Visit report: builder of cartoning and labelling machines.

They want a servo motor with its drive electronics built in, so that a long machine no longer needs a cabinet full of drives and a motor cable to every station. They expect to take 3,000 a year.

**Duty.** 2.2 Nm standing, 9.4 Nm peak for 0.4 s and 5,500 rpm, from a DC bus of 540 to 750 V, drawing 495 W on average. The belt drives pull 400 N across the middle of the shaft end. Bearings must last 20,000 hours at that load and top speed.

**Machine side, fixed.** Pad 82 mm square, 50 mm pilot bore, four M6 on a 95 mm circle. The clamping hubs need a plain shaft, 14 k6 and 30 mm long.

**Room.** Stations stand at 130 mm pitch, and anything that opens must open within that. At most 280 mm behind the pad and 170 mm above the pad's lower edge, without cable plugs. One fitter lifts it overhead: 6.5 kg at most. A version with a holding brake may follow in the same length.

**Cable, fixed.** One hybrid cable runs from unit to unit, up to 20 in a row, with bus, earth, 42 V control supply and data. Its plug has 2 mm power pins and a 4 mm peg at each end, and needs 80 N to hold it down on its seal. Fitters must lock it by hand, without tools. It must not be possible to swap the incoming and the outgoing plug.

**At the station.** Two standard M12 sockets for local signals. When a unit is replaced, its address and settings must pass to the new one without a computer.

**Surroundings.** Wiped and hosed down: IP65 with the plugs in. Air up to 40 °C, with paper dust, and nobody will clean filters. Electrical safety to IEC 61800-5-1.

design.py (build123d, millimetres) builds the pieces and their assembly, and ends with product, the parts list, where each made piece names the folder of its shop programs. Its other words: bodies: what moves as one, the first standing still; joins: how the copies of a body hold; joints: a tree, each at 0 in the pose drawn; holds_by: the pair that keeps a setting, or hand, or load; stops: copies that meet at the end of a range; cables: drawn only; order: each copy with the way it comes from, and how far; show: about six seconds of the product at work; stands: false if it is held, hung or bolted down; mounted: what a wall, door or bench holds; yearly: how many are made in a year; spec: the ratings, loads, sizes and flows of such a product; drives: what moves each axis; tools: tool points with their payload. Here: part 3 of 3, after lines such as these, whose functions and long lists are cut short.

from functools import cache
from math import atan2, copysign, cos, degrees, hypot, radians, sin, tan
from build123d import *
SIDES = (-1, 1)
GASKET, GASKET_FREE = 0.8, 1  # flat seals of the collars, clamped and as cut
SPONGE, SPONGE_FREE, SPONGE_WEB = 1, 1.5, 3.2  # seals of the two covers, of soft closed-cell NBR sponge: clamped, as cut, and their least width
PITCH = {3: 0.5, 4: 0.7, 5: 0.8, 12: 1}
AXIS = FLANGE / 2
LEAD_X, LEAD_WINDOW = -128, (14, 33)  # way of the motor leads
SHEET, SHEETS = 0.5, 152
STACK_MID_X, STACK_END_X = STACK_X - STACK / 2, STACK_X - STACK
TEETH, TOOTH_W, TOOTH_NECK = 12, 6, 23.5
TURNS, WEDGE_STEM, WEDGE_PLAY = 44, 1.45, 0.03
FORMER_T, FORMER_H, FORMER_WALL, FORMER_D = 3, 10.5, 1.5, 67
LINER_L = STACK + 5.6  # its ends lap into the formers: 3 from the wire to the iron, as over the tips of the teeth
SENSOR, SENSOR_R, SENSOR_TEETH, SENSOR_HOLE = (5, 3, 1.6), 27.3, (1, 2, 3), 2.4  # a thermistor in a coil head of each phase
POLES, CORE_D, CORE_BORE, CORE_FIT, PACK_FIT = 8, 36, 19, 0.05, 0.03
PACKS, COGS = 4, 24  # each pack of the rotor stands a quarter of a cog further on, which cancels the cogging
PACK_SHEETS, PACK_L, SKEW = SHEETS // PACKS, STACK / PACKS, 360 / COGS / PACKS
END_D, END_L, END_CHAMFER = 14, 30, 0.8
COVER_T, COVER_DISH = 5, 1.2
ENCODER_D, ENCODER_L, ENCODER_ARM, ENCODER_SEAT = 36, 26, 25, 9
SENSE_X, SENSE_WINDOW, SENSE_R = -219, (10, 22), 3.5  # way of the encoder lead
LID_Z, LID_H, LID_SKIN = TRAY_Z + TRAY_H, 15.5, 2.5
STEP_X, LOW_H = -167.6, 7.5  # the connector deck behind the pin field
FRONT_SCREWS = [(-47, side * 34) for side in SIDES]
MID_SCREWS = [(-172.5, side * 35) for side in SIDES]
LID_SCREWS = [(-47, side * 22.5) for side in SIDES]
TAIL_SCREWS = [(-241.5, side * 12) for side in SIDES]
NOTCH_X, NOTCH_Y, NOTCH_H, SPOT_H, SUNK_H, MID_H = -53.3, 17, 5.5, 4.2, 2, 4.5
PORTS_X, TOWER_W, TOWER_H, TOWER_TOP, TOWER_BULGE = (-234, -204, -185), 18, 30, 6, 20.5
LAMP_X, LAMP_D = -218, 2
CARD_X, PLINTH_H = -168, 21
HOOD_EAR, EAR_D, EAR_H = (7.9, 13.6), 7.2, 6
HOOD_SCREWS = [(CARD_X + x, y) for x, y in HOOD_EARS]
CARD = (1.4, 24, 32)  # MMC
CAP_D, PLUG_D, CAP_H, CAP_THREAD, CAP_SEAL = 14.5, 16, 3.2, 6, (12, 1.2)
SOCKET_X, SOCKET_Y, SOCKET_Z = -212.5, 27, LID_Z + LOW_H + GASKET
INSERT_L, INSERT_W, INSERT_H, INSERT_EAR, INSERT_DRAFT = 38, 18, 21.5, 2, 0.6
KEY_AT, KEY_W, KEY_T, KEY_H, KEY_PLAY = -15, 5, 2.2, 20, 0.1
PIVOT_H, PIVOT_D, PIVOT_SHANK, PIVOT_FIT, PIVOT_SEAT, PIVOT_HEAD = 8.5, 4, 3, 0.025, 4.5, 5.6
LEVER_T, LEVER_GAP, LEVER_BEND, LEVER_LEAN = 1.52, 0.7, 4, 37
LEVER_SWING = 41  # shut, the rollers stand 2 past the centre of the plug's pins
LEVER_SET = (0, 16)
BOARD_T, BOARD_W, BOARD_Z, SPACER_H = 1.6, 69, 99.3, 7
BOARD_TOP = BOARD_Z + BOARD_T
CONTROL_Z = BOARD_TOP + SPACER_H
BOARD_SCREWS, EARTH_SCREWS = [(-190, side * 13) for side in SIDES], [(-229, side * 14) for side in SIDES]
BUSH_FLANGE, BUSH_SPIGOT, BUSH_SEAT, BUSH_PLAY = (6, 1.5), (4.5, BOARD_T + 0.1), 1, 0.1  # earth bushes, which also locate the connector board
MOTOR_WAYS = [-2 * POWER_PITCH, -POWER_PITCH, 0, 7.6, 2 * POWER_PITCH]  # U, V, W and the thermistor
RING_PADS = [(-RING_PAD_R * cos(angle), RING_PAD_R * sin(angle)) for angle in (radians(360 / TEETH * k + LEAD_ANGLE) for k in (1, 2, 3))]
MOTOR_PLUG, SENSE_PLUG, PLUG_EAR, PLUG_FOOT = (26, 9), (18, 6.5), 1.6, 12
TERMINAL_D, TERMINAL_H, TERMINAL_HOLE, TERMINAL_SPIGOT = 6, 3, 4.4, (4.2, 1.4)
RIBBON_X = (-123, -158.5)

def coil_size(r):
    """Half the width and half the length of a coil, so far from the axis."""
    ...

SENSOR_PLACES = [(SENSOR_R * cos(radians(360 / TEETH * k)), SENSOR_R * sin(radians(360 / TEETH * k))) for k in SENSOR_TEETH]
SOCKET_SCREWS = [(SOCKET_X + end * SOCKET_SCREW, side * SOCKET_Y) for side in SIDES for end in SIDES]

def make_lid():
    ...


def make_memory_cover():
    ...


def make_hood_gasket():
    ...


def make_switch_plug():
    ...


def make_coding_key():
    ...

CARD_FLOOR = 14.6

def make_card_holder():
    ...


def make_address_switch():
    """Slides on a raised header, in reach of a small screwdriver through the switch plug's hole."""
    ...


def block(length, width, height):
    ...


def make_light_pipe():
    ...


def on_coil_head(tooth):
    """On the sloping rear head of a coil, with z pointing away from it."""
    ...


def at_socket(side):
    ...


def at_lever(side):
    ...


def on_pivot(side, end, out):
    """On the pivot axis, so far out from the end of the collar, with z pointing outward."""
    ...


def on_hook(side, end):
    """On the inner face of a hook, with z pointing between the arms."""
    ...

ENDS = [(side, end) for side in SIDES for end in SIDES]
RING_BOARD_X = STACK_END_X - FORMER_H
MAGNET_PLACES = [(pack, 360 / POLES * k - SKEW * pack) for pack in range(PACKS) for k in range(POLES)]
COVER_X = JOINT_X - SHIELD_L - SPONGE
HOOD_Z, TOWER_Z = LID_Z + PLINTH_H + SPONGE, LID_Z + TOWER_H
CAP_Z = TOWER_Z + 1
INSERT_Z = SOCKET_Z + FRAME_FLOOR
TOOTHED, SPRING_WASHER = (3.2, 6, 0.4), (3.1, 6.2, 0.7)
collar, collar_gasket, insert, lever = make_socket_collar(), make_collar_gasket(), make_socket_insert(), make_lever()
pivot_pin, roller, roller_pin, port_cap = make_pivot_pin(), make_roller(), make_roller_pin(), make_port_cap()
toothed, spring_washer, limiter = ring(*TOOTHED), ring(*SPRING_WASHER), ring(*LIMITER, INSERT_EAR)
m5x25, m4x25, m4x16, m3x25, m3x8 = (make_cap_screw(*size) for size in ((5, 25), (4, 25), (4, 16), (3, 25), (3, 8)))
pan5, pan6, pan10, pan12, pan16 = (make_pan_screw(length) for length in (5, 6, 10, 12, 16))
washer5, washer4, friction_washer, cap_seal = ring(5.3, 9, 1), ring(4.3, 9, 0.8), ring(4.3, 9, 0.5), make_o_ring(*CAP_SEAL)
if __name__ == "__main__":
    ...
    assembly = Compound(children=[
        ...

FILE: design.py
        Pos(CARD_X, 0, BOARD_TOP) * make_card_holder(),  # Card holder-1
        Pos(PORTS_X[1], 0, BOARD_TOP) * make_address_switch(),  # Address switch-1
        Pos(CARD_X, 0, BOARD_TOP + CARD_FLOOR) * block(*CARD),  # Memory card-1
        Pos(0, 0, LID_Z) * make_lid(),  # Lid-1
        Pos(LAMP_X, 0, TOWER_Z) * make_light_pipe(),  # Light pipe-1
        *[Pos(x, y, z) * toothed for screws, z in ((LID_SCREWS, LID_Z + SUNK_H), (TAIL_SCREWS, LID_Z + LOW_H), (EARTH_SCREWS, BOARD_Z + BUSH_SPIGOT[1])) for x, y in screws],  # Toothed washer
        *[Pos(x, y, LID_Z + SUNK_H + TOOTHED[2]) * m3x8 for x, y in LID_SCREWS],  # Lid screw
        *[Pos(x, y, LID_Z + LOW_H + TOOTHED[2]) * m3x25 for x, y in TAIL_SCREWS],  # Tail screw
        *[Pos(x, y, LID_Z + SPOT_H) * washer5 for x, y in FRONT_SCREWS],  # Front washer
        *[Pos(x, y, LID_Z + SPOT_H + 1) * m5x25 for x, y in FRONT_SCREWS],  # Front screw
        *[Pos(x, y, LID_Z + MID_H) * washer4 for x, y in MID_SCREWS],  # Middle washer
        *[Pos(x, y, LID_Z + MID_H + 0.8) * m4x25 for x, y in MID_SCREWS],  # Middle screw
        *[at_socket(side) * Pos(0, 0, -GASKET / 2) * collar_gasket for side in SIDES],  # Collar gasket
        *[at_socket(side) * collar for side in SIDES],  # Socket collar
        *[Pos(SOCKET_X, side * SOCKET_Y, INSERT_Z) * insert for side in SIDES],  # Socket insert
        Pos(SOCKET_X + KEY_AT, -SOCKET_Y - INSERT_W / 2, INSERT_Z) * make_coding_key(),  # Coding key-1
        *[Pos(x, y, INSERT_Z) * limiter for x, y in SOCKET_SCREWS],  # Limiter
        *[Pos(x, y, INSERT_Z + INSERT_EAR) * pan10 for x, y in SOCKET_SCREWS],  # Socket screw
        *[at_lever(side) * lever for side in SIDES],  # Lever
        *[on_pivot(side, end, 0.1) * friction_washer for side, end in ENDS],  # Friction washer
        *[on_pivot(side, end, LEVER_GAP + LEVER_T) * pivot_pin for side, end in ENDS],  # Pivot pin
        *[on_hook(side, end) * Pos(0, 0, 0.1) * roller for side, end in ENDS],  # Roller
        *[on_hook(side, end) * roller_pin for side, end in ENDS],  # Roller pin
        Pos(CARD_X, 0, HOOD_Z - SPONGE / 2) * make_hood_gasket(),  # Memory gasket-1
        Pos(CARD_X, 0, HOOD_Z) * make_memory_cover(),  # Memory cover-1
        *[Pos(x, y, HOOD_Z + EAR_H) * pan12 for x, y in HOOD_SCREWS],  # Memory screw
        *[Pos(x, 0, (TOWER_Z + CAP_Z) / 2) * cap_seal for x in PORTS_X],  # Cap seal
        *[Pos(x, 0, CAP_Z) * port_cap for x in PORTS_X[::2]],  # Port cap
        Pos(PORTS_X[1], 0, CAP_Z) * make_switch_plug(),  # Switch plug-1
    ])

# ======== Product
def copies(name, count, first=1):
    return [f"{name}-{k}" for k in range(first, first + count)]


def put(names, way=None, travel=0, **more):
    """One step of the assembly."""
    step = {"put": [names] if isinstance(names, str) else names, **more}
    return {**step, "from": way, "travel": travel} if way else step


def made(folder, material, finish, **more):
    return {"folder": folder, "material": material, "finish": finish, **more}


def bought(name, material, finish, grams, **more):
    return {"bought": name, "material": material, "finish": finish, "grams": grams, **more}


def thread(size, start, end, male=False):
    return {"male": male, "d": size, "pitch": PITCH[size], "from": start, "to": end}


def wire(d, finish, *points):
    return {"d": d, "finish": finish, "through": [["frame", *point] for point in points]}


def motor_lead(start, y, d, finish, lead_in=0):
    """From the ring board straight up to the motor plug: too short to reach the shaft."""
    x, (u, v), top = RING_BOARD_X - BOARD_T, start, BOARD_Z - PLUG_FOOT
    r, way = 3.2 * d, Vector(0, y - u, 0.7 * (top - AXIS - v)).normalized()
    turn = Vector(x - r, u, AXIS + v) + way * r
    return wire(d, finish, *[([x + lead_in, u, AXIS + v], BEHIND)] * bool(lead_in), ([x, u, AXIS + v], BEHIND), ([*turn], [*way]), ([LEAD_X, y, top], ABOVE))


def sensor_link(first, second):
    """Joins two thermistors in series, along the inner side of the coil heads."""
    ends = [(on_coil_head(tooth) * Pos(SENSOR[0] / 2 - 0.6, side * SENSOR[1] / 2, SENSOR[2] - 0.4)).position for tooth, side in ((first, 1), (second, -1))]
    ways = [[0, -sin(radians(360 / TEETH * tooth)), cos(radians(360 / TEETH * tooth))] for tooth in (first, second)]
    return wire(0.6, "white plastic", *(([*end], way) for end, way in zip(ends, ways)))


def encoder_lead():
    """One turn above the encoder lets it be plugged in behind the shield."""
    r, low, top = 9.5, AXIS + ENCODER_D / 2 + 2, BOARD_Z - PLUG_FOOT
    turn = [((-r, 0), BEHIND), ((-2 * r, r), [0, 1, 0]), ((-r, 2 * r), AHEAD), ((r, 2 * r), AHEAD), ((2 * r, r), [0, -1, 0]), ((r, 0), BEHIND)]
    rise = (top - low - 2 * r) / (len(turn) - 1)
    return wire(3, "grey plastic", ([SENSE_X, 0, low], ABOVE), *(([SENSE_X + x, y, low + r + k * rise], way) for k, ((x, y), way) in enumerate(turn)), ([SENSE_X, 0, top], ABOVE))


AHEAD, BEHIND, ABOVE, BELOW = [1, 0, 0], [-1, 0, 0], [0, 0, 1], [0, 0, -1]
PAINT, BLACK, RUBBER, STEEL = "#2b2d30 paint", "#222428 plastic", "black rubber", "steel"
ALLOY, GLASS_FILLED = "aluminium A380", "PA6-GF30 V0"
STATOR_STACK, ROTOR_STACK = copies("Stator lamination", SHEETS), copies("Rotor lamination", SHEETS)
ROTOR_PACKS = [ROTOR_STACK[k:k + PACK_SHEETS] for k in range(0, SHEETS, PACK_SHEETS)]
COILS, LINERS, WEDGES, MAGNETS = copies("Coil", TEETH), copies("Slot liner", TEETH), copies("Slot wedge", TEETH), copies("Magnet", PACKS * POLES)
SENSOR_LEAD = STACK_MID_X - coil_size(SENSOR_R)[1] - SENSOR[2] - RING_BOARD_X + BOARD_T  # from a thermistor's back through the ring board
THERMISTORS = copies("Thermistor", len(SENSOR_TEETH))
UNDER_CONNECTOR_BOARD = ["Encoder socket-1", *copies("Earth bush", 2)]
ON_CONNECTOR_BOARD = [*copies("Contact", 8), *copies("Earth contact", 2), *copies("Data contacts", 2), *copies("Port insert", 2), *copies("Bus terminal", 2, 3), "Card holder-1", "Address switch-1"]
LEVERS = ("near lever", "far lever")
CAP_THREADS = [thread(12, [0, 0, 0], [0, 0, -CAP_THREAD], male=True)]
ENCODER = "optical encoder, single turn, 128 sine periods and RS-485, 36 mm, 7 to 12 V, with torque arm"
SHAFT_SEAL = "radial shaft seal 16 x 28 x 7 FKM with garter spring"
RIBBON_Z = CONTROL_Z + BOARD_T + 1


def lever_parts(k):
    return copies("Roller", 2, 2 * k + 1), copies("Roller pin", 2, 2 * k + 1), copies("Pivot pin", 2, 2 * k + 1)


def socket_group(k):
    """Rollers are riveted to the lever, and the lever is pinned to its collar."""
    rollers, roller_pins, pivots = lever_parts(k)
    ends = (BEHIND, AHEAD) if k == 0 else (AHEAD, BEHIND)
    return {"group": f"socket {k + 1}", "steps": [
        put(f"Lever-{k + 1}"), *[put(name, way, 8) for names in (rollers, roller_pins) for name, way in zip(names, ends)],
        put(f"Socket collar-{k + 1}", [0, 2 * SIDES[1 - k], -1], 40),
        put(copies("Friction washer", 2, 2 * k + 1), path=[[0, 0, 10], [0, 12 * SIDES[1 - k], 0], [0, 0, 15]]),
        *[put(name, way, 12) for name, way in zip(pivots, ends)]]}


product = {
    "name": "Servo motor with built-in drive, 82 flange",
    "yearly": 3000,
    "pieces": {
        "Housing": made("housing", ALLOY, PAINT),
        "Rear shield": made("rear_shield", ALLOY, PAINT),
        "Rear cover": made("rear_cover", ALLOY, PAINT),
        "Tray": made("tray", ALLOY, PAINT),
        "Lid": made("lid", ALLOY, PAINT),
        "Socket collar": made("socket_collar", ALLOY, PAINT),
        "Shaft": made("shaft", "steel C45", STEEL),
        "Balance ring": made("balance_ring", "stainless steel 303", "stainless steel"),
        "Stator lamination": made("stator_lamination", "electrical steel M400-50A", STEEL),
        "Rotor lamination": made("rotor_lamination", "electrical steel M400-50A", STEEL),
        "Slot wedge": made("slot_wedge", "PBT-GF30 V0", "#d8cfb4 plastic"),
        "Coil former": made("coil_former", "PBT-GF30 V0", "#d8cfb4 plastic"),
        "Socket insert": made("socket_insert", GLASS_FILLED, "#33363b plastic"),
        "Coding key": made("coding_key", "PC V0", "#4cc23a plastic"),
        "Memory cover": made("memory_cover", "PC-ABS V0", BLACK),
        "Lever": made("lever", "stainless steel 304", "stainless steel"),
        "Pivot pin": made("pivot_pin", "cold-heading steel C10C", "blackened steel"),
        "Roller": made("roller", "stainless steel 303", "stainless steel"),
        "Roller pin": made("roller_pin", "stainless steel 304", "stainless steel", set=True),
        "Bus link": made("bus_link", "copper", "tin"),
        "Box gasket": made("box_gasket", "rubber NBR", RUBBER),
        "Cover gasket": made("cover_gasket", "foam", RUBBER),  # closed-cell NBR sponge
        "Collar gasket": made("collar_gasket", "rubber NBR", RUBBER),
        "Memory gasket": made("memory_gasket", "foam", RUBBER),  # closed-cell NBR sponge
        "Power board": made("power_board", "FR4", "green"),
        "Control board": made("control_board", "FR4", "green"),
        "Connector board": made("connector_board", "FR4", "green"),
        "Ring board": made("ring_board", "FR4", "green"),
        "Coil": bought(f"enamelled copper wire 0.55 mm, grade 2, class 155, {TURNS} turns", "copper", "copper", 19.5),  # needle-wound on its tooth; 2 g of it are enamel and resin
        "Thermistor": bought("PTC winding thermistor, DIN 44082, 130 C, insulated for 2.5 kV", "PPS-GF40", "#2a4a9a plastic", 0.2),
        "Slot liner": bought("aramid slot liner 0.25 mm", "card", "#e6dcb8 plastic", 0.4),
        "Magnet": bought("NdFeB arc magnet N42SH, R18 x 2.7 x 19, nickel plated", "steel", "nickel", 4.95),
        "Rotor key": bought("parallel key DIN 6885 A 4 x 4 x 70", "steel C45", STEEL, 8.7),
        "Bandage": bought("glass fibre banding tape with epoxy, 0.3 mm", "fabric", "#b9a66a plastic", 5),
        "Front bearing inner": {"bought": "BEARING 6203"},
        "Front bearing outer": {"bought": "BEARING 6203"},
        "Rear bearing inner": {"bought": "BEARING 6201"},
        "Rear bearing outer": {"bought": "BEARING 6201"},
        "Wave spring": bought("wave spring washer 33 x 39.5, 3 free, 90 N at 1.5", "spring steel", STEEL, 1.5, flexible=True),
        "Bore ring": bought("retaining ring DIN 472 32 x 1.2", "spring steel", "blackened steel", 2.2, flexible=True),
        "Shaft ring": bought("retaining ring DIN 471 12 x 1", "spring steel", "blackened steel", 0.5, flexible=True),
        "Shaft seal": bought(SHAFT_SEAL, "rubber FKM", "#7a3420 plastic", 5),
        "Garter spring": bought(SHAFT_SEAL, "stainless steel 304", "stainless steel", 0.5),
        "Cap seal": {"bought": "ORING 12x1.2"},
        "Port seal": {"bought": "ORING 8x1.5"},
        "Deck seal": bought("endless round cord 1.78, NBR 70 Shore A", "rubber NBR", RUBBER, 1.6),
        "Dowel": {"bought": "ISO2338 3x10"},
        "Dowel sleeve": bought("hollow dowel 6 x 4.3 x 14, ground", "stainless steel 303", "stainless steel", 1.5),
        "Friction washer": {"bought": "DIN137 M4"},
        "Encoder": bought(ENCODER, "aluminium 6061-T6", "aluminium", 60),
        "Encoder hub": bought(ENCODER, "stainless steel 303", "stainless steel", 12),
        "Power module": bought("IGBT power module IM818, 1200 V 15 A, three half bridges with gate driver and thermistor", "bakelite", BLACK, 7),
        "Bus capacitor": bought("DC link film capacitor 3 uF 1100 V, 14 x 24.5 x 31.5, pitch 27.5", "PP", "#2a4a9a plastic", 13),
        "Earth bush": bought("solder bush for boards, for M3, 6 x 1.5, tinned", "brass C360", "tin", 0.4),
        "Bus terminal": bought("solder nut M3 for boards, 6 x 3", "mild steel S235", "tin", 0.6, threads=[thread(3, [0, 0, TERMINAL_H], [0, 0, -TERMINAL_SPIGOT[1]])]),
        "Processor": bought("microcontroller STM32G474RET6, LQFP-64, 3.3 V 0.3 W", "bakelite", BLACK, 0.4),
        "Thermal pad": bought("thermal pad 10 x 10 x 1.5, 3 W/mK", "silicone", "#8fa3b8 plastic", 0.4),
        "Spacer": bought("hex spacer M3 x 7, male and female", "brass C360", "nickel", 1.5,
                         threads=[thread(3, [0, 0, 0], [0, 0, -6], male=True), thread(3, [0, 0, SPACER_H], [0, 0, SPACER_H - 5.5])]),
        "Board header": bought("pin header 2 x 4, 2.54 mm, 3 A", "PBT-GF30", BLACK, 0.5),
        "Board socket": bought("low socket strip 2 x 4, 2.54 mm, 3 A", "PBT-GF30", BLACK, 0.5),

        "Motor socket": bought("keyed board socket, 5 ways, 1000 V 10 A", "PA6", "white plastic", 3),
        "Motor plug": bought("keyed panel plug with floating contacts, 5 ways, 1000 V 10 A", "PA6", "white plastic", 3),
        "Encoder socket": bought("keyed board socket, 8 ways, 2 mm, 1 A", "PA6", "white plastic", 1),
        "Encoder plug": bought("keyed panel plug with floating contacts, 8 ways, 2 mm, 1 A", "PA6", "white plastic", 1),
        "Contact": bought("socket contact for a 2 mm pin, with solder tail, silver plated, 25 A", "brass C360", "silver", 0.65),
        "Earth contact": bought("leading socket contact for a 2 mm pin, with solder tail, silver plated, 25 A", "brass C360", "silver", 0.7),
        "Data contacts": bought("raised pin header 1 x 4, 2.54 mm, gold plated", "PBT-GF30", BLACK, 1),
        "Port insert": bought("M12 A-coded socket insert, 5 ways, for boards, 4 A", "PA6", BLACK, 4),
        "Card holder": bought("upright MMC card holder, 7 ways", "PBT-GF30", BLACK, 3),
        "Address switch": bought("DIP slide switch, 6 ways, 1.27 mm, on a raised pin header, 23 mm high", "PBT-GF30", BLACK, 1.5),
        "Memory card": bought("MMC memory card 24 x 32 x 1.4", "ABS", "#2a4a9a plastic", 1.5),
        "Port cap": bought("protective screw cap for M12 sockets, M12 x 1, IP67", "PA6", BLACK, 0.9, threads=CAP_THREADS),
        "Switch plug": bought("slotted blind plug M12 x 1, IP67", "PA6", BLACK, 1, threads=CAP_THREADS),
        "Light pipe": bought("light pipe 2 x 28 with a round head", "PC", "clear", 0.1),
        "Front screw": {"bought": "ISO4762 M5x25", "finish": "zinc steel"},
        "Front washer": bought("small washer ISO 7092, 5.3 x 9 x 1", "mild steel S235", "zinc steel", 0.3),
        "Middle screw": {"bought": "ISO4762 M4x25", "finish": "zinc steel"},
        "Middle washer": {"bought": "ISO7089 M4"},
        "Toothed washer": bought("toothed lock washer DIN 6797 A 3.2", "spring steel", "zinc steel", 0.05),
        "Spring washer": bought("spring lock washer DIN 128 A 3", "spring steel", "zinc steel", 0.1),
        "Limiter": bought("compression limiter sleeve for M3, 3.2 x 4.8 x 2", "mild steel S235", "zinc steel", 0.15),
        "Shield screw": {"bought": "ISO4762 M4x16", "finish": "zinc steel"},
        "Encoder screw": {"bought": "ISO4762 M4x35"},
        "Cover screw": {"bought": "ISO4762 M3x8"},
        "Lid screw": {"bought": "ISO4762 M3x8"},
        "Tail screw": {"bought": "ISO4762 M3x25"},
        "Arm screw": {"bought": "ISO7045 M3x6"},
        "Module screw": {"bought": "ISO7045 M3x16"},  # through the tray into the deck: it clamps the module's whole heat path
        "Plug screw": {"bought": "ISO7045 M3x6"},
        "Earth screw": {"bought": "ISO7045 M3x10"},
        "Link screw": {"bought": "ISO7045 M3x5"},
        "Board screw": {"bought": "ISO7045 M3x6"},
        "Socket screw": {"bought": "ISO7045 M3x10"},
        "Memory screw": {"bought": "ISO7045 M3x12"},
    },
    "bodies": {
        "frame": ["Housing-1"],
        "rotor": ["Shaft-1", "Rotor key-1", *ROTOR_STACK, *MAGNETS, "Bandage-1", *copies("Balance ring", 2), "Front bearing inner-1", "Rear bearing inner-1", "Shaft ring-1",
                  "Encoder hub-1", "Encoder screw-1"],
        **{name: [f"Lever-{k + 1}", *lever_parts(k)[0], *lever_parts(k)[1]] for k, name in enumerate(LEVERS)},
    },
    "joins": [
        # Not listed: thread locker on each screw without a lock washer (the memory cover's two go in dry), sealant in the shield's joint, heat paste under the module and on the deck's ribs
        # The sheets are stacked in the die and bonded by their backing varnish: they are handled as one stator stack and four rotor packs
        *[[a, b, "glue"] for stack in (STATOR_STACK, *ROTOR_PACKS) for a, b in zip(stack, stack[1:])],
        # The housing is shrunk onto the stator as a whole
        *[[name, "Housing-1", "press"] for name in STATOR_STACK],
        *[[name, "Shaft-1", "press"] for name in (*ROTOR_STACK, *copies("Balance ring", 2), "Front bearing inner-1", "Rear bearing inner-1")],
        # The winding is set in resin
        ["Coil former-1", STATOR_STACK[0], "glue"], ["Coil former-2", STATOR_STACK[-1], "glue"],
        *[[coil_name, liner_name, "glue"] for coil_name, liner_name in zip(COILS, LINERS)],
        *[[wedge_name, liner_name, "glue"] for wedge_name, liner_name in zip(WEDGES, LINERS)],
        *[[name, COILS[tooth], "glue"] for name, tooth in zip(THERMISTORS, SENSOR_TEETH)],
        *[[name, "Coil former-2", "tie"] for name in COILS],
        *[[name, "Ring board-1", "solder"] for name in COILS],
        *[[name, "Bandage-1", "glue"] for name in MAGNETS],
        *[[name, ROTOR_PACKS[pack][PACK_SHEETS // 2], "glue"] for name, (pack, _) in zip(MAGNETS, MAGNET_PLACES)],
        *[[name, "Tray-1", "press"] for name in copies("Dowel sleeve", 2)],
        *[[name, "Housing-1", "press"] for name in (*copies("Dowel", 2), "Shaft seal-1")], ["Light pipe-1", "Lid-1", "glue"],
        # The capacitor is also glued down
        *[[name, "Power board-1", "solder"] for name in ("Power module-1", "Motor socket-1", "Board header-1", "Bus capacitor-1", *copies("Bus terminal", 2))],
        *[[name, "Control board-1", "solder"] for name in ("Processor-1", "Board socket-1")],
        *[[name, "Connector board-1", "solder"] for name in (*ON_CONNECTOR_BOARD, *UNDER_CONNECTOR_BOARD)],
        ["Thermal pad-1", "Processor-1", "glue"],
        *[[name, f"Lever-{k + 1}", "stake"] for k in range(2) for name in lever_parts(k)[1]],
        *[[name, f"Socket collar-{k + 1}", "press"] for k in range(2) for name in lever_parts(k)[2]],
    ],
    "joints": [
        {"name": "shaft", "type": "hinge", "on": "frame", "moves": "rotor", "at": [0, 0, AXIS], "axis": AHEAD},
        *[{"name": name, "type": "hinge", "on": "frame", "moves": name, "at": [SOCKET_X, side * SOCKET_Y, SOCKET_Z + PIVOT_H], "axis": [side, 0, 0],
           "range": [-LEVER_SET[k], LEVER_SWING - LEVER_SET[k]], "holds_by": [f"Friction washer-{2 * k + 1}", f"Lever-{k + 1}"]} for k, (name, side) in enumerate(zip(LEVERS, SIDES))],
    ],
    "stops": [{"joint": name, "at": angle - LEVER_SET[k], "between": [f"Lever-{k + 1}", f"Socket collar-{k + 1}"]} for k, name in enumerate(LEVERS) for angle in (0, LEVER_SWING)],
    # With the skew, four coils a phase link 0.125 Vs cold: 2.2 Nm at 2.1 A, 10 Nm at 10.2 A; a phase has 2.4 ohms and 5.3 mH
    # 5500 rpm takes 499 V peak between phases, and 518 V with 2.2 Nm: both lie under the lowest bus, of 540 V
    "drives": [{"joint": "shaft", "by": [STATOR_STACK[SHEETS // 2], "Bandage-1"], "rated": 2.2, "peak": 9.4, "speed": 5500 * 6, "brake": False}],
    "tools": [{"on": "Shaft-1", "at": [END_L, 0, AXIS], "payload_kg": 0}],
    # Rails, all from the cabinet through either hybrid socket:
    #   DC bus 540 to 750 V, 0.9 A (20 A may pass on to the next units): connector board, bus links, fuse F1 of the power board
    #   DC link: 3 uF, which alone takes the winding's 0.83 J at peak current (1060 V), and a clamp of five suppressor diodes (890 to 985 V, 30 J)
    #   control 30 to 42 V, 0.4 A: fuse F1 of the connector board, ribbon, control board, which makes 12 V (encoder) and 3.3 V
    #   ports 12 V, 0.1 A: from that rail by a limiting resistor and a resettable fuse; each output is a short-circuit-proof switch with a clamp
    #   gates 15 V, 0.05 A: made from the 12 V on the power board, by a converter with reinforced insulation; from it 3.3 V for the current controller,
    #   which sits on the live side with its shunt amplifiers, and talks to the processor through optocouplers
    #   earth: the leading contact of each socket, two soldered bushes screwed to the tray under toothed washers; the bare faces of deck, shield,
    #   tray and lid are screwed together; socket screws and limiters lead on to collars and levers; the bare flange is a second way, to the machine
    # Motor, 2.1 A standing and 10.2 A peak for 0.4 s: power module (15 A), motor plug (10 A continuous), three leads of 0.75 mm2, ring board
    # Address switch: connector board, ribbon, processor
    # Thermistors, three in series: two leads to the motor plug; the current controller reads them, and limits the time at peak current
    # Encoder: its lead of eight cores, encoder plug, connector board, ribbon, amplifiers and transceiver of the control board
    # No brake and no fan. The stop button is the machine's: the drive brakes, and the cabinet's contactor takes the mains from the supply,
    # whose capacitors and braking resistor stay on the bus. If a fuse or plug parts the unit from them, the bridge turns off at 820 V
    # and the clamp takes what the winding holds; the idle motor's voltage stays under the bus
    "cables": [
        *[motor_lead(pad, y, 1.8, colour) for pad, y, colour in zip(RING_PADS, MOTOR_WAYS, ("red plastic", "blue plastic", "black plastic"))],
        *[motor_lead((SENSOR_PLACES[1][0] + side * 0.5, SENSOR_PLACES[1][1]), y, 0.8, "white plastic", SENSOR_LEAD) for side, y in zip(SIDES, MOTOR_WAYS[3:])],
        *[sensor_link(*pair) for pair in zip(SENSOR_TEETH, SENSOR_TEETH[1:])],
        encoder_lead(),
        wire(0.3, "white plastic", ([RIBBON_X[0], 0, RIBBON_Z], BEHIND), ([-140, 0, RIBBON_Z + 1.6], BEHIND), ([-151, 0, RIBBON_Z + 1.6], BEHIND), ([RIBBON_X[1], 0, BOARD_TOP + 1], BELOW)),
    ],
    "order": [
        {"group": "stator", "steps": [
            put(STATOR_STACK[0]), *[put(name, BEHIND, 2) for name in STATOR_STACK[1:]], put(LINERS, BEHIND, LINER_L + 2),
            put("Coil former-1", AHEAD, 10), put("Coil former-2", BEHIND, 10), *[put(name, in_place="wound") for name in COILS],
            put(WEDGES, BEHIND, LINER_L + FORMER_H), put(THERMISTORS, BEHIND, 8), put("Ring board-1", BEHIND, 10)]},
        *[{"group": f"pack {k + 1}", "steps": [put(pack[0]), *[put(name, BEHIND, 2) for name in pack[1:]]]} for k, pack in enumerate(ROTOR_PACKS)],
        {"group": "shield", "steps": [
            put("Rear shield-1"), put(["Rear bearing inner-1", "Rear bearing outer-1"], AHEAD, 20), put("Bore ring-1", AHEAD, 10)]},
        # Both bearings are pressed on by their inner rings while the shaft stands on the anvil; the rotor goes in with its shield
        {"group": "rotor", "steps": [
            put("Shaft-1"), put("Balance ring-1", BEHIND, 168), put("Rotor key-1", [0, 1, 0], 6),
            *[put(f"@pack {k + 1}", BEHIND, 163 - PACK_L * k) for k in range(PACKS)], put("Balance ring-2", BEHIND, 90),
            *[put(name, [0, cos(radians(angle)), sin(radians(angle))], 10) for name, (_, angle) in zip(MAGNETS, MAGNET_PLACES)], put("Bandage-1", in_place="wound"),
            put(["Front bearing inner-1", "Front bearing outer-1"], AHEAD, 60), put("@shield", BEHIND, 30), put("Shaft ring-1", BEHIND, 65)]},
        {"group": "power stage", "steps": [
            put("Power board-1"), put(["Power module-1", "Motor socket-1", "Bus capacitor-1"], BELOW, 10), put(["Board header-1", *copies("Bus terminal", 2)], ABOVE, 10)]},
        {"group": "controller", "steps": [put("Control board-1"), put("Processor-1", ABOVE, 5), put("Board socket-1", BELOW, 10)]},
        {"group": "connectors", "steps": [
            put("Connector board-1"), put(UNDER_CONNECTOR_BOARD, BELOW, 10), put(ON_CONNECTOR_BOARD, ABOVE, 10), put(copies("Port seal", 2), ABOVE, 12)]},
        *[socket_group(k) for k in range(2)],
        {"group": "coded insert", "steps": [put("Socket insert-1"), put("Coding key-1", BELOW, KEY_H + 2)]},
        {"group": "tray", "steps": [put("Tray-1"), put(copies("Dowel sleeve", 2), ABOVE, 15), put("Deck seal-1", BELOW, 5)]},
        {"group": "rear cover", "steps": [put("Rear cover-1"), put("Cover gasket-1", AHEAD, 5)]},
        {"group": "memory cover", "steps": [put("Memory cover-1"), put("Memory gasket-1", BELOW, 5)]},
        # The dowel goes in first, and its round flank finds the stator's keyway while the housing is hot
        put("Housing-1"), put("Dowel-1", BEHIND, 10), put("Dowel-2", ABOVE, 20), put("@stator", BEHIND, 170),
        put("Motor plug-1", ABOVE, 10), put(copies("Plug screw", 2), ABOVE, 10),
        put("Wave spring-1", BEHIND, 185), put("@rotor", BEHIND, 225),
        put(copies("Shield screw", 4), BEHIND, 70), put(["Shaft seal-1", "Garter spring-1"], AHEAD, 42),
        put(["Encoder-1", "Encoder hub-1"], BEHIND, 62), put(["Encoder screw-1", *copies("Arm screw", 2)], BEHIND, 72),
        put("Encoder plug-1", ABOVE, 10), put(copies("Plug screw", 2, 3), ABOVE, 10),
        put("@rear cover", BEHIND, 10), put(copies("Cover screw", 4), BEHIND, 15),
        # The box is built up on the motor, all from above
        put("@tray", ABOVE, 15), put("@power stage", ABOVE, 25), put(copies("Spring washer", 2), ABOVE, 10), put(copies("Module screw", 2), ABOVE, 25), put(copies("Spacer", 4), ABOVE, 15),
        put("@connectors", ABOVE, 20), put(copies("Toothed washer", 2, 5), ABOVE, 35), put([*copies("Board screw", 2, 5), *copies("Earth screw", 2)], ABOVE, 40),
        put(copies("Bus link", 2), ABOVE, 10), put(copies("Link screw", 4), ABOVE, 15), put("@controller", ABOVE, 15), put(copies("Board screw", 4), ABOVE, 15), put("Thermal pad-1", ABOVE, 5),
        put("Box gasket-1", ABOVE, 35), put("Lid-1", ABOVE, 35), put("Light pipe-1", ABOVE, 32),
        put([*copies("Front washer", 2), *copies("Middle washer", 2), *copies("Toothed washer", 4)], ABOVE, 30), put(copies("Lid screw", 2), ABOVE, 30),
        put([*copies("Front screw", 2), *copies("Middle screw", 2), *copies("Tail screw", 2)], ABOVE, 50),
        put(copies("Collar gasket", 2), ABOVE, 30), put("@socket 1", ABOVE, 30), put("@socket 2", ABOVE, 30), put("@coded insert", ABOVE, 30), put("Socket insert-2", ABOVE, 30),
        put(copies("Limiter", 4), ABOVE, 30), put(copies("Socket screw", 4), ABOVE, 35),
        put("Memory card-1", ABOVE, 20), put("@memory cover", ABOVE, 30), put(copies("Memory screw", 2), ABOVE, 35),
        put(copies("Port seal", 2, 3), ABOVE, 10), put(copies("Cap seal", 3), ABOVE, 5), put([*copies("Port cap", 2), "Switch plug-1"], ABOVE, 12),
    ],
    "show": [
        {"move": {name: LEVER_SWING - rest for name, rest in zip(LEVERS, LEVER_SET)}, "seconds": 0.8},
        {"move": {"shaft": 180}, "seconds": 0.8}, {"move": {"shaft": 0}, "seconds": 0.8}, {"move": {"shaft": 1440}, "seconds": 2.8, "steady": True},
        {"move": {name: 0 for name in LEVERS}, "seconds": 0.8},
    ],
    # It works bolted to its machine by the flange, with four M6
    "stands": False,
    "mounted": ["Housing-1"],
    "spec": {
        "size": [END_L - COVER_X + COVER_T, None, None], "grams": 5500, "volts": 750, "watts": 495,
        "ip": 65,  # with a plug in each hybrid socket, which seals on the collar; the plugs belong to the cable and are left out
        "mates": [["Housing-1", "PCD 95"]],
        "loads": [{"joint": "shaft", "newton_metres": 9.4}, {"on": "Shaft-1", "newtons": 400, "way": BELOW, "at": [END_L / 2, 0, AXIS]}],
    },
}
